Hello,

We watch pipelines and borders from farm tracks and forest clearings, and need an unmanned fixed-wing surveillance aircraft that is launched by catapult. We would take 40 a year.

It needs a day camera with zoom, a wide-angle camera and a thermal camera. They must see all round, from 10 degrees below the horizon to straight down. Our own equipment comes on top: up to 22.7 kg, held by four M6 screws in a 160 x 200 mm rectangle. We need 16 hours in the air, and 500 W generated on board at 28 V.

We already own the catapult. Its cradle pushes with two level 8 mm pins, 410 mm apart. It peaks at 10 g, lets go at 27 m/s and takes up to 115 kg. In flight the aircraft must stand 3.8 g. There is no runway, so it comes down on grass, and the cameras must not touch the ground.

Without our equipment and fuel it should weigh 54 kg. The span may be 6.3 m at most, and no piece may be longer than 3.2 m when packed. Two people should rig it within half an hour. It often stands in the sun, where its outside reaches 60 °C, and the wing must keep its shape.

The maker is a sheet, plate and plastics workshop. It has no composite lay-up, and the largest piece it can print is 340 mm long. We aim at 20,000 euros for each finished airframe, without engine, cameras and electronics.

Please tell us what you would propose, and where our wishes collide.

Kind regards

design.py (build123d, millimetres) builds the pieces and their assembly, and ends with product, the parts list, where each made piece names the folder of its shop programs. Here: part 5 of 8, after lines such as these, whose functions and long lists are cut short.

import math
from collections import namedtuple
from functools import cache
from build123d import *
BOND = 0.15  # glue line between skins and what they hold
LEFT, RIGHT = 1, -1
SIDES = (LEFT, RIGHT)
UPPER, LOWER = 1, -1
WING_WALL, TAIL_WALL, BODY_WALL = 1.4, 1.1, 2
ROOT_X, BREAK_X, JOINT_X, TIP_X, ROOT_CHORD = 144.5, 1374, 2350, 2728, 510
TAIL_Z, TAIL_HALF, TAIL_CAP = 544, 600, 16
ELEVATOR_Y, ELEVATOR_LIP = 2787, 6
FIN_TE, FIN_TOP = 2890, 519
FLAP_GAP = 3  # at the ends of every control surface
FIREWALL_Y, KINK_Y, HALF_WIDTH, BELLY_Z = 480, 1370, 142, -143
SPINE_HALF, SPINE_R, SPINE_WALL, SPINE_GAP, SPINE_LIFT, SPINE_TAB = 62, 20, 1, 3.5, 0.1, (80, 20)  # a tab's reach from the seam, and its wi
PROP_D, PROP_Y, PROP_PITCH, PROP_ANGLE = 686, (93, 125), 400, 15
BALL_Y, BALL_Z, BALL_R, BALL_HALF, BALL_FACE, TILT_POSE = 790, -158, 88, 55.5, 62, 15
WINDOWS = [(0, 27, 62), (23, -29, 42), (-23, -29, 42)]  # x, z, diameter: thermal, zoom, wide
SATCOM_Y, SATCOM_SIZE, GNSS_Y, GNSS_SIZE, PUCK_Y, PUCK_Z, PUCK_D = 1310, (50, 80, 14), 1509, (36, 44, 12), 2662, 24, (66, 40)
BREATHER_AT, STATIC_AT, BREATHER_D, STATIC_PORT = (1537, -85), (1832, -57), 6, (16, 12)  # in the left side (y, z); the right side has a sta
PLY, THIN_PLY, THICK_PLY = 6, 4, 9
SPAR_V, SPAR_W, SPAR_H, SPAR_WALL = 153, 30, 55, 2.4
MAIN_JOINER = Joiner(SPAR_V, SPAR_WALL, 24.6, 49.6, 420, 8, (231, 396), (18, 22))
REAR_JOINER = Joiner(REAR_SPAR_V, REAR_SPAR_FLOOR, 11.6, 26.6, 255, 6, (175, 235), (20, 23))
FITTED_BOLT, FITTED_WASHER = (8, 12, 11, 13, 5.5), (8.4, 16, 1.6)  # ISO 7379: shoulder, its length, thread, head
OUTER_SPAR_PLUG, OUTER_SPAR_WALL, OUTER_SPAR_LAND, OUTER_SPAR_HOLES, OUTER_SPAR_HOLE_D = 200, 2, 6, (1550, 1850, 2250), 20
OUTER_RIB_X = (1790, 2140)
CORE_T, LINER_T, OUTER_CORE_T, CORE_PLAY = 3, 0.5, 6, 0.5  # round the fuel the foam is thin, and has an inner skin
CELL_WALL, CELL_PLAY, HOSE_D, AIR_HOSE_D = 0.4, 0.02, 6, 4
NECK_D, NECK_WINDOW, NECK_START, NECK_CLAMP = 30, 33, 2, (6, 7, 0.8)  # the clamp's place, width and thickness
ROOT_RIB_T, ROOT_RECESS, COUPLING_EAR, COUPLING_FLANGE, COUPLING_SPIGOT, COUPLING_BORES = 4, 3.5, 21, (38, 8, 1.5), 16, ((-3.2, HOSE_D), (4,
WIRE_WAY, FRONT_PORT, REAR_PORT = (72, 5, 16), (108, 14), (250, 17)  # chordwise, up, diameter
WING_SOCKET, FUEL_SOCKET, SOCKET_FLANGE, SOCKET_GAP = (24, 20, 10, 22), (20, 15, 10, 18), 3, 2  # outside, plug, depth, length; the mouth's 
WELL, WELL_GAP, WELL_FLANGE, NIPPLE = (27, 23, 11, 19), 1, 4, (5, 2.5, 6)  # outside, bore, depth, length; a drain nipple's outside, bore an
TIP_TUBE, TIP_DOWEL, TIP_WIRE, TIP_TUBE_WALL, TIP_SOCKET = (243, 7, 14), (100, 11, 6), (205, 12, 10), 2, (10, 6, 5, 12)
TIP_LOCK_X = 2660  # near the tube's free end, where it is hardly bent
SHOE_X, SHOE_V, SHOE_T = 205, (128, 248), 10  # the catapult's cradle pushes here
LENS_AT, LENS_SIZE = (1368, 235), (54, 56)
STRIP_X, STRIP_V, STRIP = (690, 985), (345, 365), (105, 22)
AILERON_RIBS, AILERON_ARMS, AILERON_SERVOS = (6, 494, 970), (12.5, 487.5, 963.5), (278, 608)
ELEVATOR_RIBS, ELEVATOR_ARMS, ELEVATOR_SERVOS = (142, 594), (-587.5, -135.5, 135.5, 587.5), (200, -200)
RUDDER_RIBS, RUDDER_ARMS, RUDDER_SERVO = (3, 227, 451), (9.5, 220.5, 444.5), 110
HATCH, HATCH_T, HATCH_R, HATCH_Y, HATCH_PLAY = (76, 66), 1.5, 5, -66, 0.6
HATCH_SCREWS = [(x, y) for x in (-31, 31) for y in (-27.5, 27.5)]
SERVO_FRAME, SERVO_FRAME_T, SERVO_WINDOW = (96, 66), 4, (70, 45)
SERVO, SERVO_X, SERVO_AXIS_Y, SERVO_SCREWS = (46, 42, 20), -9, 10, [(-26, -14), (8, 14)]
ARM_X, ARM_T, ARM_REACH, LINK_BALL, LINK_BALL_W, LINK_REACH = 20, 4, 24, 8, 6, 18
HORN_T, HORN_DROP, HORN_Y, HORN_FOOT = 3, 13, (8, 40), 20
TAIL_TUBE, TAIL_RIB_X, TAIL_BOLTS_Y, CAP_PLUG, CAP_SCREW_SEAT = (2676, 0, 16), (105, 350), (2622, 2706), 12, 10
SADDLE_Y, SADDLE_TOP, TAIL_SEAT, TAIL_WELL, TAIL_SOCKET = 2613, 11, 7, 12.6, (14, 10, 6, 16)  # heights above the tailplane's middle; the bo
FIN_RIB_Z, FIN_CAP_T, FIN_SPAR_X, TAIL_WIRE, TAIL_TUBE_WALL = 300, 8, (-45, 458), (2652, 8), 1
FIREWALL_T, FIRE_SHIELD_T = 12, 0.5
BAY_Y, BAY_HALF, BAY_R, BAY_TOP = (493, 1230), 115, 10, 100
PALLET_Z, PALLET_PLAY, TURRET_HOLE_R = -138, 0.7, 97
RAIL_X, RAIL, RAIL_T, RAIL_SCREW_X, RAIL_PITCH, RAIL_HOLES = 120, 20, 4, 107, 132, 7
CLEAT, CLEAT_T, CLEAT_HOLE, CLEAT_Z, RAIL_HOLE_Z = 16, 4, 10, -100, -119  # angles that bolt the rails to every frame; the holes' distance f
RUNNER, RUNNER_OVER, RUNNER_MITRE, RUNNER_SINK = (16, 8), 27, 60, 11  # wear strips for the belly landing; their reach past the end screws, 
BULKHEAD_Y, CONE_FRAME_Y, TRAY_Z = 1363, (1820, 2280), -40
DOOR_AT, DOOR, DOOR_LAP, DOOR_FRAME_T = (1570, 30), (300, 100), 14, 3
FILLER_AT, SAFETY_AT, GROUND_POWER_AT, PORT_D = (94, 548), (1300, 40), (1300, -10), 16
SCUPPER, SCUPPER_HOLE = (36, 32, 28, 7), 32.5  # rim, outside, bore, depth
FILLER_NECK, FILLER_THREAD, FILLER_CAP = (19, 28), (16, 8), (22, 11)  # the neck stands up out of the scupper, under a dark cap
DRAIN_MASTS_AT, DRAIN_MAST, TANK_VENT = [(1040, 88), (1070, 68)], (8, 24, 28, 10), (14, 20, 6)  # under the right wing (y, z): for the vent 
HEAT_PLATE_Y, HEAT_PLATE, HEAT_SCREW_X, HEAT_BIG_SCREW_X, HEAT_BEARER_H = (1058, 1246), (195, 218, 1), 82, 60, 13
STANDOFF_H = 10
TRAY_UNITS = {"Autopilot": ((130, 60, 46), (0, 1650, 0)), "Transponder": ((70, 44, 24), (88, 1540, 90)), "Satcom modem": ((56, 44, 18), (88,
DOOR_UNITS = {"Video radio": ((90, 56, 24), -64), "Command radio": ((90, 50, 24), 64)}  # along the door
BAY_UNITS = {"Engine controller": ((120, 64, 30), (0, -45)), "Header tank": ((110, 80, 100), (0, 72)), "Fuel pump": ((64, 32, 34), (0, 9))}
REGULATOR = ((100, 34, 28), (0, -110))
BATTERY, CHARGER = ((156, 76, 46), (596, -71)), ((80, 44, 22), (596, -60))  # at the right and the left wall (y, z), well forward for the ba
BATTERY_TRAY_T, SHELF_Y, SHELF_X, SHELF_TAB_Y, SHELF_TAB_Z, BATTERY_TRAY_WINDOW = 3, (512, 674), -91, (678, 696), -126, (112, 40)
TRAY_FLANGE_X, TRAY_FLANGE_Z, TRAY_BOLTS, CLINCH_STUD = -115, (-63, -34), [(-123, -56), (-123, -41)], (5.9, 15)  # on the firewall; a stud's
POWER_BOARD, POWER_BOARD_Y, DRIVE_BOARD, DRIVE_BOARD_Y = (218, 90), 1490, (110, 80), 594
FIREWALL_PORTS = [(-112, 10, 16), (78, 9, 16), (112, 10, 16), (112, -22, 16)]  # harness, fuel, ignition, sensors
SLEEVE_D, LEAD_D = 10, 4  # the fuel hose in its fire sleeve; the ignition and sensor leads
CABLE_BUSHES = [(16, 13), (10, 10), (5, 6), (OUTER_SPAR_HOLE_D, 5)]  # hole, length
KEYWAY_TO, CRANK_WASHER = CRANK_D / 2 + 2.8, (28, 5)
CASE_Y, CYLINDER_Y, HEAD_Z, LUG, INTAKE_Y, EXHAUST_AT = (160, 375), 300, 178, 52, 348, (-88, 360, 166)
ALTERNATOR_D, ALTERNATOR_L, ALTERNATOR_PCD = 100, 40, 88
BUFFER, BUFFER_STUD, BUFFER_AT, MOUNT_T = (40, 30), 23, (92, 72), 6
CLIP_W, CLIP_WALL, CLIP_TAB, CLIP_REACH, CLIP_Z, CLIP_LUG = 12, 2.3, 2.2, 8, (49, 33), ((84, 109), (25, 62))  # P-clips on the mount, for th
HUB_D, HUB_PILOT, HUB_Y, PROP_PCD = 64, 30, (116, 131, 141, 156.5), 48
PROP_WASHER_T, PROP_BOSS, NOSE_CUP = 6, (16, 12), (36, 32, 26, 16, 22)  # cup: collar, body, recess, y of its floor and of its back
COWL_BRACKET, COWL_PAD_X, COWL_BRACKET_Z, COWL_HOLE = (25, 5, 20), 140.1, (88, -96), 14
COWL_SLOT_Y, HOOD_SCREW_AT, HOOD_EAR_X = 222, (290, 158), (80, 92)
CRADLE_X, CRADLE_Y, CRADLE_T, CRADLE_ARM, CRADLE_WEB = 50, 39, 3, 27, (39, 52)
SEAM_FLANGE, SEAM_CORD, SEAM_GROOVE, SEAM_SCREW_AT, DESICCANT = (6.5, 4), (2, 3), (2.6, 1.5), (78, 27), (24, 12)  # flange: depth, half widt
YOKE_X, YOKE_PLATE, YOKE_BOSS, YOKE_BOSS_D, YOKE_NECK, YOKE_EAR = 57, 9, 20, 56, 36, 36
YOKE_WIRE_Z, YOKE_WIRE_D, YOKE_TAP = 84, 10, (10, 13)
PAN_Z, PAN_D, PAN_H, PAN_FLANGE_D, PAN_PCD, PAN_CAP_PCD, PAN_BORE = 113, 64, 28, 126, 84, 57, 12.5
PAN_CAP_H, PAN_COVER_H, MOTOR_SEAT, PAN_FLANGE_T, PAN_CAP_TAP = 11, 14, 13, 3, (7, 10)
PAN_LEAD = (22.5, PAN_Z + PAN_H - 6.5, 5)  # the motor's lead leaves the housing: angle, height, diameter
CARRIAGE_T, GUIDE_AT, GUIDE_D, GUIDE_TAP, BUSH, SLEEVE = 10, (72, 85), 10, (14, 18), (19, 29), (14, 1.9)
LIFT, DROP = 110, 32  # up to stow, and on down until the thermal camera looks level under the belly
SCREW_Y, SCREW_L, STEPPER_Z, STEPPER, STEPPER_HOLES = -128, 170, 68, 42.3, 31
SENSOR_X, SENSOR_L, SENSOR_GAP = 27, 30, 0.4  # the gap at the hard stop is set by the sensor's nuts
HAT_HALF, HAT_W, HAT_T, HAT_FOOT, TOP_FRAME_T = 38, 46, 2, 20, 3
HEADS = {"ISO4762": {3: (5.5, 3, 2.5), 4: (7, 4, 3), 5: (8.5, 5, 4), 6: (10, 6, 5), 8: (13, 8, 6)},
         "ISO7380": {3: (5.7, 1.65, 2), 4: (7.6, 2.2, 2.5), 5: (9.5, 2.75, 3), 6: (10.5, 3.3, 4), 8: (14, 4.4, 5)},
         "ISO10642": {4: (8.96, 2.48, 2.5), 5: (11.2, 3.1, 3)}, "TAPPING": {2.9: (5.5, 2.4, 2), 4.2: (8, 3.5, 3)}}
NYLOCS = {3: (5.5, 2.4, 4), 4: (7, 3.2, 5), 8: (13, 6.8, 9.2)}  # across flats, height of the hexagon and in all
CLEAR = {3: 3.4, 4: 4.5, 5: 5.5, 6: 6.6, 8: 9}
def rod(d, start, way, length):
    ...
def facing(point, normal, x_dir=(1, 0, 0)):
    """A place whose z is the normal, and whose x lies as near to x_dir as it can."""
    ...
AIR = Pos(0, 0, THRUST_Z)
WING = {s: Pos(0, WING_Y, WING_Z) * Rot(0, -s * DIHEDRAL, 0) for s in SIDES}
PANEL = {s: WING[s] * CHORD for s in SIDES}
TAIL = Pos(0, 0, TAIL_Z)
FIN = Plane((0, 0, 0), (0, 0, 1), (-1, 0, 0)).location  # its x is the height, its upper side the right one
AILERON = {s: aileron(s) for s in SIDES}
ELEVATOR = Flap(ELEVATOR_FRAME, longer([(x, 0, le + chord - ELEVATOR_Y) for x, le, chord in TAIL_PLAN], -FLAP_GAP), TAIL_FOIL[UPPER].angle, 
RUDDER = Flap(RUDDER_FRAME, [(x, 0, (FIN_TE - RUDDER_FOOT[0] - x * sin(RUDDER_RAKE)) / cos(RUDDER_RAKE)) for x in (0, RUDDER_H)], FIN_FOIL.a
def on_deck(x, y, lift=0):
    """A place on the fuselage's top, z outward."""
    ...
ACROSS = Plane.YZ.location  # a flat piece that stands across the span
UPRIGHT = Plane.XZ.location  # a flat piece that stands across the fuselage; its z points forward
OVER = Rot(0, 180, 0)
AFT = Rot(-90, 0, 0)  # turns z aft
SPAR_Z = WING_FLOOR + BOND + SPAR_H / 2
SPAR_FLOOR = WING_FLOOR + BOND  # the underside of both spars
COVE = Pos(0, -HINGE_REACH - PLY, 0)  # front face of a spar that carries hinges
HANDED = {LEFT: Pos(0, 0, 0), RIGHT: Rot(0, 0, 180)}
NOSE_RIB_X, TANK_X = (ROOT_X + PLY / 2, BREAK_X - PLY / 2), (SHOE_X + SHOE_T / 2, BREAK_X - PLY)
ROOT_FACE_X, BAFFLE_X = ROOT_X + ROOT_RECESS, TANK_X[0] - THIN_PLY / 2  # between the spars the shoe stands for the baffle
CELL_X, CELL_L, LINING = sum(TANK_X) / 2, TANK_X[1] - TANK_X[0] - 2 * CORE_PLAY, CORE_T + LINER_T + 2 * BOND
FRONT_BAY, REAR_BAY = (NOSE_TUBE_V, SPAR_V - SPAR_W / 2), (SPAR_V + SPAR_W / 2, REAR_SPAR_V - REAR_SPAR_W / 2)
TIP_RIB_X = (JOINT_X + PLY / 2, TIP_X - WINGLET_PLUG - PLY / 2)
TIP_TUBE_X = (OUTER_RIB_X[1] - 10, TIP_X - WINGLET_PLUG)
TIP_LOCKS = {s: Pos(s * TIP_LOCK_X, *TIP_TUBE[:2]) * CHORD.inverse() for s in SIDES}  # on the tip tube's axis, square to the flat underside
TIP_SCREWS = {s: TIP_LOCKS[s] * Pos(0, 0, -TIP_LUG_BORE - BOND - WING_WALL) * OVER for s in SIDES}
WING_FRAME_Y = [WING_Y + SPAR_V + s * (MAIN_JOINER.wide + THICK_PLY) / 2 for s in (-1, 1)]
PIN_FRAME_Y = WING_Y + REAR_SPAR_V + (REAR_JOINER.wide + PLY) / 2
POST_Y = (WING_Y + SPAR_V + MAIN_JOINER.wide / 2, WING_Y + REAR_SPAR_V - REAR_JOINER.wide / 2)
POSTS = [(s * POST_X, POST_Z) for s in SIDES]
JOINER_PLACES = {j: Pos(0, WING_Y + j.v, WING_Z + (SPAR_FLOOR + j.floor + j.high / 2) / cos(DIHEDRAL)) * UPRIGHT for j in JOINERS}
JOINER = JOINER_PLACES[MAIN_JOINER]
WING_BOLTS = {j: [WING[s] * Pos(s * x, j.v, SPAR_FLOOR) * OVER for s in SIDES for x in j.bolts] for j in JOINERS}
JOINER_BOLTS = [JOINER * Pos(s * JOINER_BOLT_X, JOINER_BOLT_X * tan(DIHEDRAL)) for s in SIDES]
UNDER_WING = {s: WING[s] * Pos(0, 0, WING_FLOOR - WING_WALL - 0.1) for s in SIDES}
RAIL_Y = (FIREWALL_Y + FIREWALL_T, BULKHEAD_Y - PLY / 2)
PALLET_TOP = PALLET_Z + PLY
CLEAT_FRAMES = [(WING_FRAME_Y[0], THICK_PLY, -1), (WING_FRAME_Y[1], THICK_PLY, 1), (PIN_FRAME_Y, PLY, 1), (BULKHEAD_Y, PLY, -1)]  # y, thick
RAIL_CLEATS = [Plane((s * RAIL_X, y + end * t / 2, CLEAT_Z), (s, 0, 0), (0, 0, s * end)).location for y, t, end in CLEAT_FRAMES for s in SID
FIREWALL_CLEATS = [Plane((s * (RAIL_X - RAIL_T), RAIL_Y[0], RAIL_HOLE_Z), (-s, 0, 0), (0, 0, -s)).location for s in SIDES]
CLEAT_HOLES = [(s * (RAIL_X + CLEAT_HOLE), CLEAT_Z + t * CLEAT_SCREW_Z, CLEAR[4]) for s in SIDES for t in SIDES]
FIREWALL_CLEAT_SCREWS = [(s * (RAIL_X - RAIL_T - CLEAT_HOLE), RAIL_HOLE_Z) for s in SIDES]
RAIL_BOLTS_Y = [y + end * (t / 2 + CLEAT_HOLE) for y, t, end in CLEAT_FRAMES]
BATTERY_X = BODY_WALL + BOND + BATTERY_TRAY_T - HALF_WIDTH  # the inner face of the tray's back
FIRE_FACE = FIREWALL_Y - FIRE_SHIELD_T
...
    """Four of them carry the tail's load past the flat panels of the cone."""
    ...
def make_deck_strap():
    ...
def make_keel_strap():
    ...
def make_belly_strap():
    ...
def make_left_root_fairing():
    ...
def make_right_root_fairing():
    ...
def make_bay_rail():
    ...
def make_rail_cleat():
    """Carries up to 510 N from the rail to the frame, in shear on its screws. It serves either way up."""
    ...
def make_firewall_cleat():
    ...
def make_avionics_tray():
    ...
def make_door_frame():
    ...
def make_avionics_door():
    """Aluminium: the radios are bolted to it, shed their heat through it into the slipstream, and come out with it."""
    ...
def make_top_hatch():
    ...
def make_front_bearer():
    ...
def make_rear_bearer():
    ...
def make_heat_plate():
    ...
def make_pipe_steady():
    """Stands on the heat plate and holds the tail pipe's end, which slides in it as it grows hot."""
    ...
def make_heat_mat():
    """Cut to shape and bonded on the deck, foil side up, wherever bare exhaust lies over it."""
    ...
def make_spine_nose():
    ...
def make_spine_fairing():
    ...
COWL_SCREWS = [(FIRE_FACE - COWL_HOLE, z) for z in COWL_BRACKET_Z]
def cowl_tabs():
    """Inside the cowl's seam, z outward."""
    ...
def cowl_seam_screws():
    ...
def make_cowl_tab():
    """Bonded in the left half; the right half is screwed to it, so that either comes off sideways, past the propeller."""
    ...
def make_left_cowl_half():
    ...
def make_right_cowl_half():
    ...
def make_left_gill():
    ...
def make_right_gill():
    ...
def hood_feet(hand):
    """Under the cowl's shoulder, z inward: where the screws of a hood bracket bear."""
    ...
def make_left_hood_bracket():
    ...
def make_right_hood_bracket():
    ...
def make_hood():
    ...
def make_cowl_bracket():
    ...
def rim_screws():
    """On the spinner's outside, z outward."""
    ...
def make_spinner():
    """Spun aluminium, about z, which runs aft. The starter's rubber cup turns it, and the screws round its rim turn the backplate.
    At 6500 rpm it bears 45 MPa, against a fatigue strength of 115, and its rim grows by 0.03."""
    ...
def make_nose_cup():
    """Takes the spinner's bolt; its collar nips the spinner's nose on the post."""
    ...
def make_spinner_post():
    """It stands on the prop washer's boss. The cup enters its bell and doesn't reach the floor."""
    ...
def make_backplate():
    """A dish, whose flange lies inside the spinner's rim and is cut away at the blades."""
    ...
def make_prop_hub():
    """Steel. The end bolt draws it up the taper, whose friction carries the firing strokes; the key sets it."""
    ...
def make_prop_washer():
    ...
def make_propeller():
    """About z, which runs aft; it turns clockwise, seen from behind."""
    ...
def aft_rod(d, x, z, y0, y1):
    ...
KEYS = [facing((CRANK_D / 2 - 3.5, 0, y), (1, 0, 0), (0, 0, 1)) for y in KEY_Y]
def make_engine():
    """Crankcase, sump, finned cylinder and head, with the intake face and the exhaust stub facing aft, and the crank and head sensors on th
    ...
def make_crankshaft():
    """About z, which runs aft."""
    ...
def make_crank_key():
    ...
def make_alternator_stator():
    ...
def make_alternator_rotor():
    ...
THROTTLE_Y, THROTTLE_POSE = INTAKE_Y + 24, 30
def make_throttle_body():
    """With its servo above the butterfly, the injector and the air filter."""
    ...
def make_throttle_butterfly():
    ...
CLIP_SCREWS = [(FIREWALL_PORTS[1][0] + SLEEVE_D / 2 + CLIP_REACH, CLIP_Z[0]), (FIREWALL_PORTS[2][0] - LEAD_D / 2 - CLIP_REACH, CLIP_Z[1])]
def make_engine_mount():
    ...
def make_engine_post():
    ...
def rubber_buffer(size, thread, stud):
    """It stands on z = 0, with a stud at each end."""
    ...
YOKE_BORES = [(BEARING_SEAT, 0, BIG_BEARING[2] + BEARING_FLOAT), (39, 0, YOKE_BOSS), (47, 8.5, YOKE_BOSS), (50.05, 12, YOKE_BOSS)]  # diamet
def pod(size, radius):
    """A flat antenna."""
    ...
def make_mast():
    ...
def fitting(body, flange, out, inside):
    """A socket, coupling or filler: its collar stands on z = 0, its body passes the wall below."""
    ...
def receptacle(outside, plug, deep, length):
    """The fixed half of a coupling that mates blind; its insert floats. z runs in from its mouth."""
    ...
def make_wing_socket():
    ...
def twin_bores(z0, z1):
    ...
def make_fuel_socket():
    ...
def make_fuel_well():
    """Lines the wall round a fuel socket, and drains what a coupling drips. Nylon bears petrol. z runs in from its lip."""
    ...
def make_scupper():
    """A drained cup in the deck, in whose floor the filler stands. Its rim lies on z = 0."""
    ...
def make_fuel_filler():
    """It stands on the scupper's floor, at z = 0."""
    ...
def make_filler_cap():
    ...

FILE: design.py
def make_drain_mast():
    """Lets petrol and its vapour out well clear of the skin. Its collar stands on z = 0."""
    d, collar, out, inside = DRAIN_MAST
    return turned((AIR_HOSE_D, -inside), (d - 1, -inside), (d, 0.5 - inside), (d, 0), (collar, 0), (collar, 1.5), (d, 1.5), (d, out), (AIR_HOSE_D, out))


def make_static_port():
    """Its nose is flush with the skin, at z = 0; its flange is bonded inside."""
    (flange, length), d, wall = STATIC_PORT, BREATHER_D - 0.1, BODY_WALL + 0.1
    return turned((1.5, -length), (d, -length), (d, -wall - 1.5), (flange, -wall - 1.5), (flange, -wall), (d, -wall), (d, 0), (1.5, 0))


def cable_bush(d, length, bore=None):
    """Its collar stands on z = 0."""
    bore = bore or 0.8 * d
    return turned((bore, -length), (d, -length), (d, 0), (1.25 * d, 0), (1.25 * d, 1), (bore, 1))


def p_clip(d):
    """Rubber-lined, for an M5 screw at the origin. The line lies along y."""
    reach, high = d / 2 + CLIP_REACH, d / 2 + CLIP_WALL
    with BuildPart() as part:
        add([aft_rod(2 * high, reach, high, -CLIP_W / 2, CLIP_W / 2), prism(rounded_box((-CLIP_W / 2, reach + 2), (-CLIP_W / 2, CLIP_W / 2), 2), 0, CLIP_TAB)])
        add([aft_rod(d, reach, high, -CLIP_W, CLIP_W), rod(5.3, (0, 0, 0), (0, 0, 1), CLIP_TAB)], mode=Mode.SUBTRACT)
    return part.part


def make_fuel_coupling():
    """Its flange is screwed to the root rib at z = 0. The bladder's neck is clamped on its spigot outside the wing, and goes in with it."""
    (d, ear, thick), nose = COUPLING_FLANGE, ROOT_RECESS + WELL_GAP + WELL[2] + FUEL_SOCKET[2]
    spigot, plug = NECK_D - 2 * CELL_WALL, FUEL_SOCKET[1]
    with BuildPart() as part:
        add(turned((0, -nose), (plug - 2, -nose), (plug, 1 - nose), (plug, -thick), (d, -thick), (d, 0), (spigot, 0), (spigot, COUPLING_SPIGOT - 1), (spigot - 1, COUPLING_SPIGOT), (0, COUPLING_SPIGOT)))
        add(plate(centred((2 * COUPLING_EAR + ear, ear), 3), thick, lift=-thick / 2))
        add(twin_bores(-nose, COUPLING_SPIGOT) + [rod(CLEAR[3], (s * COUPLING_EAR, 0, -thick), (0, 0, 1), thick) for s in SIDES], mode=Mode.SUBTRACT)
    return part.part


def make_tank_vent():
    """The four bladders breathe through it. Its mouth, at z = 0, is bonded on a drain mast."""
    d, length, socket = TANK_VENT
    return turned((DRAIN_MAST[0] + 0.1, 0), (d, 0), (d, length), (AIR_HOSE_D, length), (AIR_HOSE_D, socket), (DRAIN_MAST[0] + 0.1, socket))


def make_nutplate():
    with BuildPart() as part:
        add([plate(centred((32, 14), 6), 1.2, holes=[(0, 0, 4)], lift=0.6), ring(4, 7, 6)])
    return part.part


def make_standoff():
    return turned((0, 0), (22, 0), (22, 0.8), (7, 2.5), (7, STANDOFF_H), (4, STANDOFF_H), (4, 1.5), (0, 1.5))


def make_clinch_stud():
    """Its head lies flush at z = 0. The metal that it displaces is drawn as a countersink"""
    head, length = CLINCH_STUD
    return turned((0, -length), (3.2, -length), (4, 0.4 - length), (4, -BATTERY_TRAY_T), (4.04, -BATTERY_TRAY_T), (4.04, 2.02 - head / 2), (head, 0), (0, 0))


def dowel(d, length, up=1):
    return turned(*[(w, up * z) for w, z in ((0, 0), (0.8 * d, 0), (d, d / 10), (d, length - d / 10), (0.8 * d, length), (0, length))])


def race(bore, outside, width):
    """A bearing's ring, with its corners broken."""
    with BuildPart() as part:
        add(ring(bore, outside, width))
        chamfer(part.edges().filter_by(GeomType.CIRCLE), 0.3)
    return part.part


def make_fitted_bolt():
    """ISO 7379. Its head bears on z = 0, and its ground shoulder takes the shear."""
    (d, length, threaded, head, high), m = FITTED_BOLT, REAR_JOINER.thread
    with BuildPart() as part:
        add(turned((0, -length - threaded), (m - 1.2, -length - threaded), (m, 0.6 - length - threaded), (m, -length), (d - 0.5, -length), (d, 0.25 - length), (d, 0), (head, 0), (head, high - 0.5), (head - 1, high), (0, high)))
        with BuildSketch(Plane.XY.offset(high)):
            RegularPolygon(2, 6, major_radius=False)
        extrude(amount=-3.3, mode=Mode.SUBTRACT)
    return part.part


def make_circlip():
    inner, lug, back, eye, wide, gap = 9.5, 4, 2.6, 2, 4, 3.6  # DIN 471, 20 x 1.2
    x = (gap + wide) / 2
    with BuildPart() as part:
        with BuildSketch() as flat:
            with Locations((0, 0.2 * back)):
                Circle(inner + 0.8 * back)
            with Locations((-x, -0.6 * inner), (x, -0.6 * inner)):
                Rectangle(wide, inner + lug, align=(Align.CENTER, Align.MAX))
            Circle(inner + lug, mode=Mode.INTERSECT)
            Circle(inner, mode=Mode.SUBTRACT)
            Rectangle(gap, inner + 2 * lug, align=(Align.CENTER, Align.MAX), mode=Mode.SUBTRACT)
            fillet(flat.vertices(), 0.15 * back)
            with Locations(*[(s * x, -math.sqrt((inner + lug - eye) ** 2 - x**2)) for s in SIDES]):
                Circle(eye / 2, mode=Mode.SUBTRACT)
        extrude(amount=1.2)
    return part.part


def nut(d, across, height):
    with BuildPart() as part:
        with BuildSketch():
            RegularPolygon(across / 2, 6, major_radius=False)
            Circle(d / 2, mode=Mode.SUBTRACT)
        extrude(amount=height)
    return part.part


def nyloc(d):
    across, hexagon, height = NYLOCS[d]
    with BuildPart() as part:
        add([nut(d, across, hexagon), turned((d, hexagon), (0.94 * across, hexagon), (0.8 * across, height), (d, height))])
    return part.part


@cache
def screw(standard, d, length):
    """Its head bears on z = 0; a countersunk one ends there."""
    head, high, key = HEADS[standard][d]
    crown = {"ISO4762": [(d, 0), (head, 0), (head, 0.9 * high), (head - 0.2 * high, high), (0, high)], "ISO10642": [(d, -high), (head, 0), (0, 0)]}.get(standard, [(d, 0), (head, 0), (head, 0.25 * high), (0.8 * head, 0.7 * high), (0.5 * head, high), (0, high)])
    with BuildPart() as part:
        add(turned((0, -length), (0.8 * d, -length), (d, 0.1 * d - length), *crown))
        with BuildSketch(Plane.XY.offset(crown[-1][1])):
            RegularPolygon(key / 2, 6, major_radius=False)
        extrude(amount=-0.55 * high, mode=Mode.SUBTRACT)
    return part.part


# ---------------------------------------------------------------- where the copies go

FLAPS = (AILERON[LEFT], AILERON[RIGHT], ELEVATOR, RUDDER)
PLY_AFT = Pos(0, PLY / 2, 0) * UPRIGHT  # a plywood piece behind a front face
SPUN = PROP * AFT
BEHIND_FIREWALL = FIREWALL_Y + FIREWALL_T
LIFT_MOTOR = TURRET * Pos(0, SCREW_Y, STEPPER_Z)
SENSORS = [TURRET * Pos(SENSOR_X, SCREW_Y, PAN_Z - DROP - SENSOR_GAP), TURRET * Pos(SENSOR_X, SCREW_Y, PAN_Z + CARRIAGE_T + LIFT + SENSOR_GAP) * OVER]
SENSOR_NUTS = [TURRET * Pos(SENSOR_X, SCREW_Y, z) * turn for low, t in ((STEPPER_Z, HAT_T), (GUIDE_Z[1], TOP_FRAME_T)) for z, turn in ((low + t, Pos()), (low, OVER))]
ARMS = [TURRET * OUTWARD[s] for s in SIDES]
STUBS = [TILT * OUTWARD[s] for s in SIDES]
BIG_BEARINGS = [TURRET * Pos(0, 0, PAN_Z), *(arm * Pos(0, 0, YOKE_X) for arm in ARMS)]
MOTORS = [TURRET * Pos(0, 0, PAN_Z + MOTOR_SEAT), ARMS[0] * Pos(0, 0, YOKE_X + YOKE_BORES[-1][1])]
TILT_ENCODER = ARMS[1] * Pos(0, 0, YOKE_X + YOKE_BORES[-1][1])
SMALL_BEARING_PLACE = TURRET * Pos(0, 0, PAN_Z + PAN_H + 3)
PAN_ENCODER = TURRET * Pos(0, 0, PAN_Z + PAN_H + PAN_CAP_H)
PAN_TOP = PAN_ENCODER * Pos(0, 0, PAN_COVER_H)
CAMERAS = [TILT * Pos(x, CRADLE_Y - CRADLE_T, z) * UPRIGHT for x, z, _ in WINDOWS]
PANES = [TILT * Pos(x, -BALL_FACE, z) * AFT for x, z, _ in WINDOWS]
UNITS = {**{name: Pos(x, y, TRAY_Z) * Rot(0, 0, turn) for name, (_, (x, y, turn)) in TRAY_UNITS.items()},
         **{name: DOOR_PLACE * Pos(at, 0, -BODY_WALL - 0.1) * OVER for name, (_, at) in DOOR_UNITS.items()},
         **{name: Pos(x, BEHIND_FIREWALL, z) * AFT for name, (_, (x, z)) in BAY_UNITS.items()},
         "Battery": Pos(BATTERY_X, *BATTERY[1]) * OUTWARD[LEFT], "Charger": Pos(HALF_WIDTH - BODY_WALL - 0.05 - STANDOFF_H, *CHARGER[1]) * OUTWARD[RIGHT],
         "Regulator": Pos(REGULATOR[1][0], FIRE_FACE, REGULATOR[1][1]) * UPRIGHT}
UNIT_SIZES = {name: size for name, (size, _) in {**TRAY_UNITS, **DOOR_UNITS, **BAY_UNITS, "Battery": BATTERY, "Charger": CHARGER, "Regulator": REGULATOR}.items()}
FIREWALL_UNITS = [*BAY_UNITS, "Regulator"]
BOARDS = {"Power board": Pos(0, POWER_BOARD_Y, TRAY_Z + STANDOFF_H) * Rot(0, 0, 90), "Drive board": Pos(0, DRIVE_BOARD_Y, PALLET_TOP + STANDOFF_H) * Rot(0, 0, 180)}
BOARD_POSTS = [place * Pos(x, y) for place, size in zip(BOARDS.values(), (POWER_BOARD, DRIVE_BOARD)) for x, y in board_holes(size)]
WING_PLUGS = [PANEL[s] * Pos(s * ROOT_FACE_X, *WIRE_WAY[:2]) * OUTWARD[-s] for s in SIDES]
FUEL_COUPLINGS = [PANEL[s] * Pos(s * ROOT_FACE_X, *port) * OUTWARD[s] for s in SIDES for port in (FRONT_PORT, REAR_PORT)]
WING_SOCKETS = [plug * Pos(0, 0, ROOT_RECESS + SOCKET_GAP) for plug in WING_PLUGS]
FUEL_WELLS = [coupling * OVER * Pos(0, 0, ROOT_RECESS + WELL_GAP) for coupling in FUEL_COUPLINGS]
FUEL_SOCKETS = [well * Pos(0, 0, WELL[2]) for well in FUEL_WELLS]
VENT = DRAIN_MASTS[0] * OVER * Pos(0, 0, DRAIN_MAST[3] - TANK_VENT[2])
STATIC_PORTS = [on_side(s, *STATIC_AT) * Pos(0, 0, 0.05) for s in SIDES]
TAIL_PLUG, TIP_PLUG = Pos(0, TAIL_WIRE[0], FIN_TOP), PANEL[LEFT] * Pos(JOINT_X, *TIP_WIRE[:2]) * ACROSS
SAFETY_PLUG, GROUND_POWER = (facing((-HALF_WIDTH - 0.05, *at), (-1, 0, 0), (0, 1, 0)) for at in (SAFETY_AT, GROUND_POWER_AT))
LINK_BALLS = [(ball, thick) for pair in zip(ARM_BALLS, HORN_BALLS) for ball, thick in zip(pair, (ARM_T, HORN_T))]
FRAME_SCREWS = [Pos(x, y - end * t / 2, z) * (UPRIGHT if end > 0 else AFT) for y, t, end in CLEAT_FRAMES for x, z, _ in CLEAT_HOLES]
RAIL_SCREWS = [Pos(s * (RAIL_X - RAIL_T), y, RAIL_HOLE_Z) * OUTWARD[-s] for y in RAIL_BOLTS_Y for s in SIDES] + [Pos(s * RAIL_X, RAIL_Y[0] + CLEAT_HOLE, RAIL_HOLE_Z) * OUTWARD[s] for s in SIDES]
SHELF_SCREW = Pos(-RAIL_X - BATTERY_TRAY_T, sum(SHELF_TAB_Y) / 2, RAIL_HOLE_Z) * OUTWARD[RIGHT]
RUNNER_Z = PALLET_Z - RUNNER[1]
SEAM_CORDS = [TILT * Pos(0, SEAM_GROOVE[1] - SEAM_CORD[0] / 2) * turn * UPRIGHT for turn in (Pos(), OVER)]
SCUPPER_PLACE = on_deck(*FILLER_AT, 0.1)
FILLER = SCUPPER_PLACE * Pos(0, 0, -SCUPPER[3])
ELBOW = Plane(ELBOW_START, ELBOW_WAY, ELBOW_WAY.cross(Vector(0, 1, 0))).location
LEAD_BUSH = TURRET * Rot(0, 0, PAN_LEAD[0]) * Pos(PAN_D / 2, 0, PAN_LEAD[1]) * ACROSS
LINK_ROD = 38


def at(places, piece):
    return [AIR * place * piece for place in places]


def across(frame, *stations):
    return [frame * Pos(x, 0, 0) * ACROSS for x in stations]


def in_wings(*stations, frames=PANEL):
    return [place for s in SIDES for place in across(frames[s], *(s * x for x in stations))]


def in_ailerons(x):
    return [place for s in SIDES for place in across(AILERON[s].frame, x)]


def pin_place(flap):
    return on_hinge(flap, flap.rows[0][0]) * ACROSS


def frame_at(y):
    return Pos(0, y, 0) * UPRIGHT


def pattern(frame, points, z, turn=Pos()):
    return [frame * Pos(x, y, z) * turn for x, y, *_ in points]


def looking_aft(points, y, turn=AFT):
    return [Pos(x, y, z) * turn for x, z in points]


def at_ears(names, z, turn=Pos()):
    return [place for name in names for place in pattern(UNITS[name], unit_screws(UNIT_SIZES[name]), z, turn)]


FIREWALL_BUSHES = looking_aft([port[:2] for port in FIREWALL_PORTS], FIRE_FACE, UPRIGHT)
CLIPS = looking_aft(CLIP_SCREWS, MOUNT_Y, UPRIGHT)
UNIT_NUTPLATES = [p for names, wall in ((TRAY_UNITS, PLY), (FIREWALL_UNITS, FIREWALL_T + FIRE_SHIELD_T)) for p in at_ears(names, -wall - 0.1, OVER * Rot(0, 0, 90))]


if __name__ == "__main__":
    assembly = Compound(children=[
        AIR * make_left_fuselage_half(),  # Left fuselage half-1
        AIR * make_right_fuselage_half(),  # Right fuselage half-1
        AIR * frame_at(FIREWALL_Y + FIREWALL_T / 2) * make_firewall(),  # Firewall-1
        AIR * frame_at(FIREWALL_Y - FIRE_SHIELD_T / 2) * make_fire_shield(),  # Fire shield-1
        *at(map(frame_at, WING_FRAME_Y), make_wing_frame()),  # Wing frame
        AIR * frame_at(PIN_FRAME_Y) * make_pin_frame(),  # Pin frame-1
        AIR * frame_at(BULKHEAD_Y) * make_bulkhead(),  # Bulkhead-1
        AIR * frame_at(CONE_FRAME_Y[0]) * make_cone_frame(),  # Cone frame-1
        AIR * frame_at(CONE_FRAME_Y[1]) * make_tail_frame(),  # Tail frame-1
        *at([Pos(s * RAIL_X, sum(RAIL_Y) / 2, PALLET_TOP) * Rot(0, 0, s * 90) for s in SIDES], make_bay_rail()),  # Bay rail
        *at(RAIL_CLEATS, make_rail_cleat()),  # Rail cleat
        *at(FRAME_SCREWS, ring(4.3, 12, 1)),  # Cleat washer
        *at([p * Pos(0, 0, 1) for p in FRAME_SCREWS], screw("ISO7380", 4, 16)),  # Cleat screw
        *at(FIREWALL_CLEATS, make_firewall_cleat()),  # Firewall cleat
        *at(looking_aft(FIREWALL_CLEAT_SCREWS, FIRE_FACE, UPRIGHT), screw("ISO7380", 4, 20)),  # Firewall cleat screw
        *at(RAIL_SCREWS, screw("ISO7380", 4, 8)),  # Rail screw
        AIR * frame_at(BAY_Y[1] + THICK_PLY / 2) * make_bay_sill(),  # Bay sill-1
        AIR * JOINER * make_wing_joiner(),  # Wing joiner-1
        *at([p * Pos(0, 0, MAIN_JOINER.wide / 2 + THICK_PLY + 2) for p in JOINER_BOLTS], screw("ISO4762", 8, 60)),  # Joiner bolt
        *at([p * turn * Pos(0, 0, MAIN_JOINER.wide / 2 + THICK_PLY) for turn in (Pos(), OVER) for p in JOINER_BOLTS], ring(8.4, 24, 2)),  # Joiner washer

        *at([p * OVER * Pos(0, 0, MAIN_JOINER.wide / 2 + THICK_PLY + 2) for p in JOINER_BOLTS], nyloc(8)),  # Joiner nut
        AIR * JOINER_PLACES[REAR_JOINER] * make_rear_joiner(),  # Rear joiner-1
        *at(looking_aft(POSTS, POST_Y[0]), make_joiner_post()),  # Joiner post
        *at(looking_aft(POSTS, POST_Y[0] - MAIN_JOINER.wide, UPRIGHT), screw("ISO4762", 6, 35)),  # Front post screw
        *at(looking_aft(POSTS, PIN_FRAME_Y + PLY / 2), ring(6.4, 18, 1.6)),  # Post washer
        *at(looking_aft(POSTS, PIN_FRAME_Y + PLY / 2 + 1.6), screw("ISO4762", 6, 30)),  # Rear post screw
        *at(WING_SOCKETS, make_wing_socket()),  # Wing socket
        *at(FUEL_WELLS, make_fuel_well()),  # Fuel well
        *at(FUEL_SOCKETS, make_fuel_socket()),  # Fuel socket
        *at(DRAIN_MASTS, make_drain_mast()),  # Drain mast
        AIR * VENT * make_tank_vent(),  # Tank vent-1
        *at(STATIC_PORTS, make_static_port()),  # Static port
        AIR * make_left_root_fairing(),  # Left root fairing-1
        AIR * make_right_root_fairing(),  # Right root fairing-1
        *at([longeron_place(s, up) for s in SIDES for up in (UPPER, LOWER)], make_longeron()),  # Longeron
        AIR * STRAP_PLACES["deck"] * make_deck_strap(),  # Deck strap-1
        AIR * STRAP_PLACES["keel"] * make_keel_strap(),  # Keel strap-1
        AIR * STRAP_PLACES["belly"] * make_belly_strap(),  # Belly strap-1
        AIR * Pos(0, 0, TRAY_Z - PLY / 2) * make_avionics_tray(),  # Avionics tray-1
        AIR * DOOR_PLACE * Pos(0, 0, -BODY_WALL - 0.1 - DOOR_FRAME_T / 2) * make_door_frame(),  # Door frame-1
        AIR * DOOR_PLACE * Pos(0, 0, -BODY_WALL / 2 - 0.1) * make_avionics_door(),  # Avionics door-1
        *at(pattern(DOOR_PLACE, DOOR_SCREWS, -0.1), screw("ISO7380", 3, 6)),  # Door screw
        AIR * make_top_hatch(),  # Top hatch-1
        AIR * make_spine_nose(),  # Spine nose-1
        AIR * make_spine_fairing(),  # Spine fairing-1
        AIR * make_heat_mat(),  # Heat mat-1
        *at([p * Pos(0, 0, SPINE_WALL + SPINE_LIFT) for p in SPINE_PLACES] + [p * Pos(0, 0, 2) for p in TOP_HATCH_PLACES], screw("ISO7380", 4, 10)),  # Deck screw
        *at([p * Pos(0, 0, -BODY_WALL - 0.1) * OVER for p in SPINE_PLACES + TOP_HATCH_PLACES] + UNIT_NUTPLATES, make_nutplate()),  # Nutplate
        AIR * make_front_bearer(),  # Front bearer-1
        AIR * make_rear_bearer(),  # Rear bearer-1
        AIR * HEAT_PLACE * Pos(0, 0, HEAT_PLATE[2] / 2) * make_heat_plate(),  # Heat plate-1
        AIR * STEADY * make_pipe_steady(),  # Pipe steady-1
        *at(pattern(HEAT_PLACE, HEAT_SCREWS, HEAT_PLATE[2]), screw("TAPPING", 2.9, 9.5)),  # Heat plate screw
        *at(pattern(HEAT_PLACE, HEAT_BIG_SCREWS, HEAT_PLATE[2]), screw("TAPPING", 4.2, 9.5)),  # Heat plate front screw
        AIR * FIREWALL_BUSHES[0] * cable_bush(*CABLE_BUSHES[0]),  # Firewall bush-1
        AIR * FIREWALL_BUSHES[1] * cable_bush(*CABLE_BUSHES[0], SLEEVE_D),  # Hose bush-1
        *at(FIREWALL_BUSHES[2:], cable_bush(*CABLE_BUSHES[0], LEAD_D)),  # Lead grommet
        *at([arm * Pos(0, YOKE_WIRE_Z, YOKE_X + YOKE_PLATE) for arm in ARMS], cable_bush(*CABLE_BUSHES[1])),  # Cable bush
        AIR * LEAD_BUSH * cable_bush(*CABLE_BUSHES[2]),  # Lead bush-1
        AIR * SCUPPER_PLACE * make_scupper(),  # Scupper-1
        AIR * FILLER * make_fuel_filler(),  # Fuel filler-1
        AIR * FILLER * Pos(0, 0, FILLER_NECK[1]) * make_filler_cap(),  # Filler cap-1
        AIR * SAFETY_PLUG * fitting(PORT_D, 22, 10, 16),  # Safety plug-1
        AIR * GROUND_POWER * fitting(PORT_D, 22, 5, 16),  # Ground power socket-1
        AIR * PANEL[LEFT] * make_left_upper_skin(),  # Left upper skin-1
        AIR * PANEL[LEFT] * make_left_lower_skin(),  # Left lower skin-1
        AIR * PANEL[RIGHT] * make_right_upper_skin(),  # Right upper skin-1
        AIR * PANEL[RIGHT] * make_right_lower_skin(),  # Right lower skin-1
        AIR * PANEL[LEFT] * make_left_upper_tip_skin(),  # Left upper tip skin-1
        AIR * PANEL[LEFT] * make_left_lower_tip_skin(),  # Left lower tip skin-1
        AIR * PANEL[RIGHT] * make_right_upper_tip_skin(),  # Right upper tip skin-1
        AIR * PANEL[RIGHT] * make_right_lower_tip_skin(),  # Right lower tip skin-1
        AIR * PANEL[LEFT] * Pos(TIP_X, 0, 0) * make_left_winglet(),  # Left winglet-1
        AIR * PANEL[RIGHT] * Pos(-TIP_X, 0, 0) * make_right_winglet(),  # Right winglet-1
        AIR * PANEL[LEFT] * make_ground_plane(),  # Ground plane-1
        AIR * PANEL[LEFT] * mast_foot() * make_mast(),  # Mast antenna-1
        *at([WING[s] * Pos(s * ROOT_X, SPAR_V, SPAR_Z) * HANDED[s] for s in SIDES], make_main_spar()),  # Main spar
        *at([WING[s] * Pos(0, SPAR_V, 0) * HANDED[s] * UPRIGHT for s in SIDES], make_outer_spar()),  # Outer spar
        *at([WING[s] * Pos(s * x, SPAR_V - OUTER_SPAR_WALL / 2, w) * UPRIGHT for s in SIDES for x, w, _ in outer_spar_holes()], cable_bush(*CABLE_BUSHES[3])),  # Spar bush
        *at(in_wings(ROOT_X + REAR_SPAR_L / 2, frames=WING), make_rear_spar()),  # Rear spar
        *at([AILERON[s].hinge * COVE * PLY_AFT for s in SIDES], make_aileron_spar()),  # Aileron spar
        *at(in_wings(ROOT_FACE_X + ROOT_RIB_T / 2), make_root_nose_rib()),  # Root nose rib
        *at(in_wings(BAFFLE_X), make_nose_baffle()),  # Nose baffle
        *at(in_wings(NOSE_RIB_X[-1]), make_break_nose_rib()),  # Break nose rib
        *at(in_wings(TANK_X[1] - NOSE_TUBE_L / 2, frames=WING), make_wire_conduit()),  # Wire conduit
        AIR * WING[LEFT] * Pos(CELL_X, 0, 0) * ACROSS * make_left_front_fuel_cell(),  # Left front fuel cell-1
        AIR * WING[LEFT] * Pos(CELL_X, 0, 0) * ACROSS * make_left_rear_fuel_cell(),  # Left rear fuel cell-1
        AIR * WING[RIGHT] * Pos(-CELL_X, 0, 0) * ACROSS * make_right_front_fuel_cell(),  # Right front fuel cell-1
        AIR * WING[RIGHT] * Pos(-CELL_X, 0, 0) * ACROSS * make_right_rear_fuel_cell(),  # Right rear fuel cell-1
        *at([PANEL[s] * Pos(s * CELL_X, 0, 0) for s in SIDES], make_front_upper_core()),  # Front upper core
        *at([PANEL[s] * Pos(s * CELL_X, 0, 0) for s in SIDES], make_front_lower_core()),  # Front lower core
        *at([PANEL[s] * Pos(s * CELL_X, 0, 0) for s in SIDES], make_rear_upper_core()),  # Rear upper core
        *at([WING[s] * Pos(s * CELL_X, sum(REAR_BAY) / 2, SPAR_FLOOR) for s in SIDES], make_rear_lower_core()),  # Rear lower core
        *at([PANEL[s] * Pos(s * CELL_X, 0, 0) for s in SIDES], make_front_upper_liner()),  # Front upper liner
        *at([PANEL[s] * Pos(s * CELL_X, 0, 0) for s in SIDES], make_front_lower_liner()),  # Front lower liner
        *at([PANEL[s] * Pos(s * CELL_X, 0, 0) for s in SIDES], make_rear_upper_liner()),  # Rear upper liner
        *at([WING[s] * Pos(s * CELL_X, sum(REAR_BAY) / 2, SPAR_FLOOR + CORE_T + BOND) for s in SIDES], make_rear_lower_liner()),  # Rear lower liner
        *at(in_wings(sum(TRAILING_CORE_X) / 2, frames=WING), make_trailing_core()),  # Trailing core
        AIR * PANEL[LEFT] * make_left_upper_nose_core(),  # Left upper nose core-1
        AIR * PANEL[LEFT] * make_left_lower_nose_core(),  # Left lower nose core-1
        AIR * PANEL[LEFT] * make_left_upper_box_core(),  # Left upper box core-1
        AIR * PANEL[RIGHT] * make_right_upper_nose_core(),  # Right upper nose core-1
        AIR * PANEL[RIGHT] * make_right_lower_nose_core(),  # Right lower nose core-1
        AIR * PANEL[RIGHT] * make_right_upper_box_core(),  # Right upper box core-1
        *at(BOX_CORES, make_lower_box_core()),  # Lower box core
        *at(in_wings(ROOT_FACE_X + ROOT_RIB_T / 2), make_root_rib()),  # Root rib
        *at(in_wings(NOSE_RIB_X[0]), make_root_tail_rib()),  # Root tail rib
        *at(in_wings(NOSE_RIB_X[-1]), make_break_rib()),  # Break rib
        *at(in_wings(OUTER_RIB_X[0]), make_middle_rib()),  # Middle rib
        *at(in_wings(OUTER_RIB_X[1]), make_outer_rib()),  # Outer rib
        *at(in_wings(JOINT_X - PLY / 2), make_end_rib()),  # End rib
        *at(in_wings(TIP_RIB_X[0]), make_tip_root_rib()),  # Tip root rib
        *at(in_wings(TIP_RIB_X[1]), make_tip_end_rib()),  # Tip end rib
        *at([PANEL[s] * TIP_LOCKS[s] * OUTWARD[s] * Pos(0, 0, TIP_TUBE_X[0] - TIP_LOCK_X) for s in SIDES], make_tip_tube()),  # Tip tube
        *at([PANEL[s] * TIP_LOCKS[s] * OUTWARD[s] for s in SIDES], make_tip_lug()),  # Tip lug
        *at([PANEL[s] * TIP_SCREWS[s] for s in SIDES], screw("ISO7380", 4, 25)),  # Tip screw
        *at([PANEL[s] * Pos(s * (JOINT_X - PLY), *TIP_DOWEL[:2]) * OUTWARD[s] for s in SIDES], dowel(TIP_DOWEL[2], 2 * PLY)),  # Tip dowel
        AIR * TIP_PLUG * fitting(TIP_SOCKET[1], TIP_SOCKET[0], 10, TIP_SOCKET[2]),  # Tip plug-1
        AIR * TIP_PLUG * OVER * receptacle(*TIP_SOCKET),  # Tip socket-1
        *at(WING_PLUGS, fitting(WIRE_WAY[2], WING_SOCKET[1], ROOT_RECESS + SOCKET_GAP + WING_SOCKET[2], 14 - ROOT_RECESS)),  # Wing plug
        *at(FUEL_COUPLINGS, make_fuel_coupling()),  # Fuel coupling
        *at([p * Pos(0, 0, NECK_CLAMP[0]) for p in FUEL_COUPLINGS], ring(NECK_D, NECK_D + 2 * NECK_CLAMP[2], NECK_CLAMP[1])),  # Neck clamp
        *at([p * Pos(s * COUPLING_EAR, 0, -COUPLING_FLANGE[2]) * OVER for p in FUEL_COUPLINGS for s in SIDES], screw("ISO7380", 3, 6)),  # Coupling screw
        *at(in_wings(SHOE_X, frames=WING), make_launch_shoe()),  # Launch shoe
        *at(WING_BOLTS[MAIN_JOINER], ring(8.4, 24, 2)),  # Wing washer
        *at([p * Pos(0, 0, 2) for p in WING_BOLTS[MAIN_JOINER]], screw("ISO7380", 8, 20)),  # Wing bolt
        *at(WING_BOLTS[REAR_JOINER], ring(*FITTED_WASHER)),  # Rear wing washer
        *at([p * Pos(0, 0, FITTED_WASHER[2]) for p in WING_BOLTS[REAR_JOINER]], make_fitted_bolt()),  # Rear wing bolt
        AIR * UNDER_WING[LEFT] * Pos(*LENS_AT, -0.5) * make_access_plate(),  # Left access plate-1
        AIR * UNDER_WING[RIGHT] * Pos(-LENS_AT[0], LENS_AT[1], -0.5) * make_access_plate(),  # Right access plate-1
        *at([UNDER_WING[s] * Pos(s * x, v, -0.5) for s in SIDES for x, v in zip(STRIP_X, STRIP_V)], make_cover_strip()),  # Cover strip
        *at([AILERON[s].frame for s in SIDES], make_aileron_skin_a()),  # Aileron skin A
        *at([AILERON[s].frame for s in SIDES], make_aileron_skin_b()),  # Aileron skin B
        *at(in_ailerons(AILERON_RIBS[0]), make_aileron_inner_rib()),  # Aileron inner rib
        *at(in_ailerons(AILERON_RIBS[1]), make_aileron_middle_rib()),  # Aileron middle rib
        *at(in_ailerons(AILERON_RIBS[2]), make_aileron_outer_rib()),  # Aileron outer rib
        *at(in_ailerons(AILERON_SERVOS[0] + ARM_X), make_aileron_inner_horn_rib()),  # Aileron inner horn rib
        *at(in_ailerons(AILERON_SERVOS[1] + ARM_X), make_aileron_outer_horn_rib()),  # Aileron outer horn rib
        *at([pin_place(AILERON[s]) for s in SIDES], make_aileron_pin()),  # Aileron pin
        *at([p * ACROSS for p in HINGE_ARMS], make_hinge_arm()),  # Hinge arm
        *at([p * Pos(0, HATCH_Y, SERVO_FRAME_T / 2) for p, _, _ in SERVO_BAYS], make_servo_frame()),  # Servo frame
        *at(HATCHES, make_servo_hatch()),  # Servo hatch
        *at([p * Pos(x, HATCH_Y + y, -HATCH_T) * OVER for p, _, _ in SERVO_BAYS for x, y in HATCH_SCREWS], screw("ISO7380", 3, 6)),  # Hatch screw
        *at(SERVOS, make_servo_case()),  # Servo
        *at(SERVO_ARMS, make_servo_output()),  # Servo arm
        *at([p * Pos(hand * x, HATCH_Y + y, -HATCH_T) * OVER for p, hand, _ in SERVO_BAYS for x, y in SERVO_SCREWS], screw("ISO7380", 3, 6)),  # Servo screw
        *at(HORNS, make_control_horn()),  # Control horn
        *at(LINKS, make_link_socket()),  # Link socket
        *at([ball for ball, _ in LINK_BALLS], make_link_ball()),  # Link ball
        *at([ball * Pos(0, 0, LINK_BALL_W / 2) for ball, _ in LINK_BALLS], screw("ISO4762", 3, 16)),  # Link screw
        *at([ball * OVER * Pos(0, 0, LINK_BALL_W / 2 + thick) for ball, thick in LINK_BALLS], nyloc(3)),  # Link nut
        *at([a * Pos(0, 0, ((b.position - a.position).length + LINK_ROD) / 2) for a, b in zip(LINKS[::2], LINKS[1::2])], dowel(3, LINK_ROD, -1)),  # Push rod
        AIR * TAIL * make_upper_tail_skin(),  # Upper tail skin-1
        AIR * TAIL * make_lower_tail_skin(),  # Lower tail skin-1
        AIR * ELEVATOR.hinge * COVE * PLY_AFT * make_tail_spar(),  # Tail spar-1
        AIR * TAIL * Pos(-TAIL_HALF, *TAIL_TUBE[:2]) * ACROSS * make_tail_tube(),  # Tail tube-1
        *at(across(TAIL, TAIL_RIB_X[0], -TAIL_RIB_X[0]), make_inner_tail_rib()),  # Inner tail rib
        *at(across(TAIL, TAIL_RIB_X[1], -TAIL_RIB_X[1]), make_outer_tail_rib()),  # Outer tail rib
        *at([TAIL, TAIL * OVER], make_tail_cap()),  # Tail cap
        *at([p * Pos(TAIL_HALF + CAP_SCREW_SEAT, ELEVATOR_Y, 0) * ACROSS for p in (TAIL, TAIL * OVER)], screw("TAPPING", 4.2, 9.5)),  # Pin screw
        AIR * make_pitot(),  # Pitot tube-1
        AIR * TAIL * make_tail_saddle(),  # Tail saddle-1
        AIR * TAIL_PLUG * fitting(TAIL_SOCKET[1], TAIL_SOCKET[0], 8, TAIL_SOCKET[2]),  # Tail plug-1
        AIR * TAIL_PLUG * OVER * receptacle(*TAIL_SOCKET),  # Tail socket-1
        *at([TAIL * Pos(0, y, TAIL_SEAT) for y in TAIL_BOLTS_Y], ring(6.4, 12, 1.6)),  # Tail washer
        *at([TAIL * Pos(0, y, TAIL_SEAT + 1.6) for y in TAIL_BOLTS_Y], screw("ISO4762", 6, 45)),  # Tail bolt
        AIR * TAIL * make_puck_base(),  # Puck base-1
        AIR * TAIL * Pos(0, PUCK_Y, PUCK_Z) * pod((PUCK_D[1], PUCK_D[1], 12), PUCK_D[1] / 2 - 1),  # Tail puck antenna-1
        *at([ELEVATOR.frame, ELEVATOR.frame * OVER], make_elevator_skin()),  # Elevator skin
        *at(across(ELEVATOR.frame, ELEVATOR_RIBS[0], -ELEVATOR_RIBS[0]), make_elevator_inner_rib()),  # Elevator inner rib
        *at(across(ELEVATOR.frame, ELEVATOR_RIBS[1], -ELEVATOR_RIBS[1]), make_elevator_outer_rib()),  # Elevator outer rib
        *at(across(ELEVATOR.frame, *(s * (ELEVATOR_SERVOS[0] + ARM_X) for s in SIDES)), make_elevator_horn_rib()),  # Elevator horn rib
        AIR * pin_place(ELEVATOR) * make_elevator_pin(),  # Elevator pin-1
        AIR * RUDDER.hinge * COVE * PLY_AFT * make_fin_spar(),  # Fin spar-1
        *at(across(FIN, FIN_RIB_Z), make_fin_rib()),  # Fin rib
        *at(across(FIN, FIN_TOP - FIN_CAP_T / 2), make_fin_cap()),  # Fin cap
        *at(across(RUDDER.frame, -FLAP_GAP - PLY / 2), make_keel_rib()),  # Keel rib
        AIR * RUDDER.frame * make_right_rudder_skin(),  # Right rudder skin-1
        AIR * RUDDER.frame * make_left_rudder_skin(),  # Left rudder skin-1
        *at(across(RUDDER.frame, RUDDER_RIBS[0]), make_rudder_lower_rib()),  # Rudder lower rib
        *at(across(RUDDER.frame, RUDDER_RIBS[1]), make_rudder_middle_rib()),  # Rudder middle rib
        *at(across(RUDDER.frame, RUDDER_RIBS[2]), make_rudder_upper_rib()),  # Rudder upper rib
        *at(across(RUDDER.frame, RUDDER_SERVO + ARM_X), make_rudder_horn_rib()),  # Rudder horn rib
        AIR * pin_place(RUDDER) * make_rudder_pin(),  # Rudder pin-1
        AIR * make_left_cowl_half(),  # Left cowl half-1
        AIR * make_right_cowl_half(),  # Right cowl half-1
        *at(cowl_tabs(), make_cowl_tab()),  # Cowl tab
        *at(cowl_seam_screws(), screw("ISO7380", 4, 6)),  # Cowl seam screw
        AIR * make_left_gill(),  # Left gill-1
        AIR * make_right_gill(),  # Right gill-1
        AIR * make_left_hood_bracket(),  # Left hood bracket-1
        AIR * make_right_hood_bracket(),  # Right hood bracket-1
        *at([place for s in SIDES for place in hood_feet(s)], screw("ISO7380", 4, 8)),  # Hood bracket screw
        AIR * make_hood(),  # Hood-1
        *at(COWL_BRACKETS, make_cowl_bracket()),  # Cowl bracket
        *at(looking_aft([(s * (COWL_PAD_X - COWL_HOLE), z) for s in SIDES for z in COWL_BRACKET_Z], BEHIND_FIREWALL), screw("ISO7380", 4, 20)),  # Bracket screw
        *at([Pos(s * (HALF_WIDTH - 0.1), y, z) * OUTWARD[s] for s in SIDES for y, z in COWL_SCREWS], screw("ISO7380", 4, 8)),  # Cowl screw
        *at([Pos(s * (HOOD_EAR_X[1] + 4.05), *HOOD_SCREW_AT) * OUTWARD[s] for s in SIDES], screw("ISO7380", 4, 10)),  # Hood screw
        AIR * make_engine(),  # Engine-1
        AIR * SPUN * make_crankshaft(),  # Crankshaft-1
        *at([SPUN * place for place in KEYS], make_crank_key()),  # Crank key
        AIR * SPUN * make_prop_hub(),  # Prop hub-1
        *at([SPUN * Pos(0, 0, HUB_Y[0]) * OVER, SPUN * Pos(0, 0, CASE_Y[1] + ALTERNATOR_L)], ring(8.4, *CRANK_WASHER)),  # Crank washer
        *at([SPUN * Pos(0, 0, HUB_Y[0] - CRANK_WASHER[1]) * OVER, SPUN * Pos(0, 0, CASE_Y[1] + ALTERNATOR_L + CRANK_WASHER[1])], screw("ISO4762", 8, 25)),  # Crank bolt

        AIR * SPUN * make_backplate(),  # Backplate-1
        AIR * SPUN * make_propeller(),  # Propeller-1
        AIR * SPUN * make_prop_washer(),  # Prop washer-1
        *at(pattern(SPUN, polar(PROP_PCD, 6), PROP_Y[0] - PROP_WASHER_T, OVER), screw("ISO4762", 6, 55)),  # Prop bolt
        AIR * SPUN * make_spinner(),  # Spinner-1
        *at([SPUN * place for place in rim_screws()], screw("ISO7380", 4, 8)),  # Rim screw
        AIR * SPUN * make_spinner_post(),  # Spinner post-1
        AIR * SPUN * make_nose_cup(),  # Nose cup-1
        AIR * SPUN * Pos(0, 0, NOSE_CUP[3]) * OVER * screw("ISO4762", 6, 70),  # Spinner bolt-1
        AIR * Pos(0, CASE_Y[1], 0) * AFT * make_alternator_stator(),  # Alternator stator-1
        AIR * SPUN * Pos(0, 0, CASE_Y[1] + 2) * make_alternator_rotor(),  # Alternator rotor-1
        *at(looking_aft(polar(ALTERNATOR_PCD, 3, 90), CASE_Y[1] + ALTERNATOR_L), screw("ISO4762", 5, 50)),  # Alternator screw
        AIR * make_throttle_body(),  # Throttle body-1
        AIR * Pos(0, THROTTLE_Y, HEAD_Z) * Rot(0, 0, THROTTLE_POSE) * make_throttle_butterfly(),  # Throttle butterfly-1
        *at(looking_aft([(s * 28, HEAD_Z) for s in SIDES], INTAKE_Y + 6), screw("ISO4762", 5, 16)),  # Throttle screw
        AIR * frame_at(MOUNT_Y + MOUNT_T / 2) * make_engine_mount(),  # Engine mount-1
        AIR * CLIPS[0] * HANDED[RIGHT] * p_clip(SLEEVE_D),  # Hose clip-1
        AIR * CLIPS[1] * p_clip(LEAD_D),  # Lead clip-1
        *at([p * Pos(0, 0, CLIP_TAB) for p in CLIPS], screw("ISO7380", 5, 8)),  # Clip screw
        *at(looking_aft(LUGS, CASE_Y[1]), make_engine_post()),  # Engine post
        *at(looking_aft(LUGS, MOUNT_Y + MOUNT_T), screw("ISO4762", 8, 90)),  # Engine bolt
        *at(looking_aft(BUFFERS, MOUNT_Y + MOUNT_T), rubber_buffer(BUFFER, 8, BUFFER_STUD)),  # Engine buffer
        *at(looking_aft(BUFFERS, MOUNT_Y, UPRIGHT), nyloc(8)),  # Mount nut
        *at(looking_aft(BUFFERS, BEHIND_FIREWALL), ring(8.4, 24, 2)),  # Buffer washer
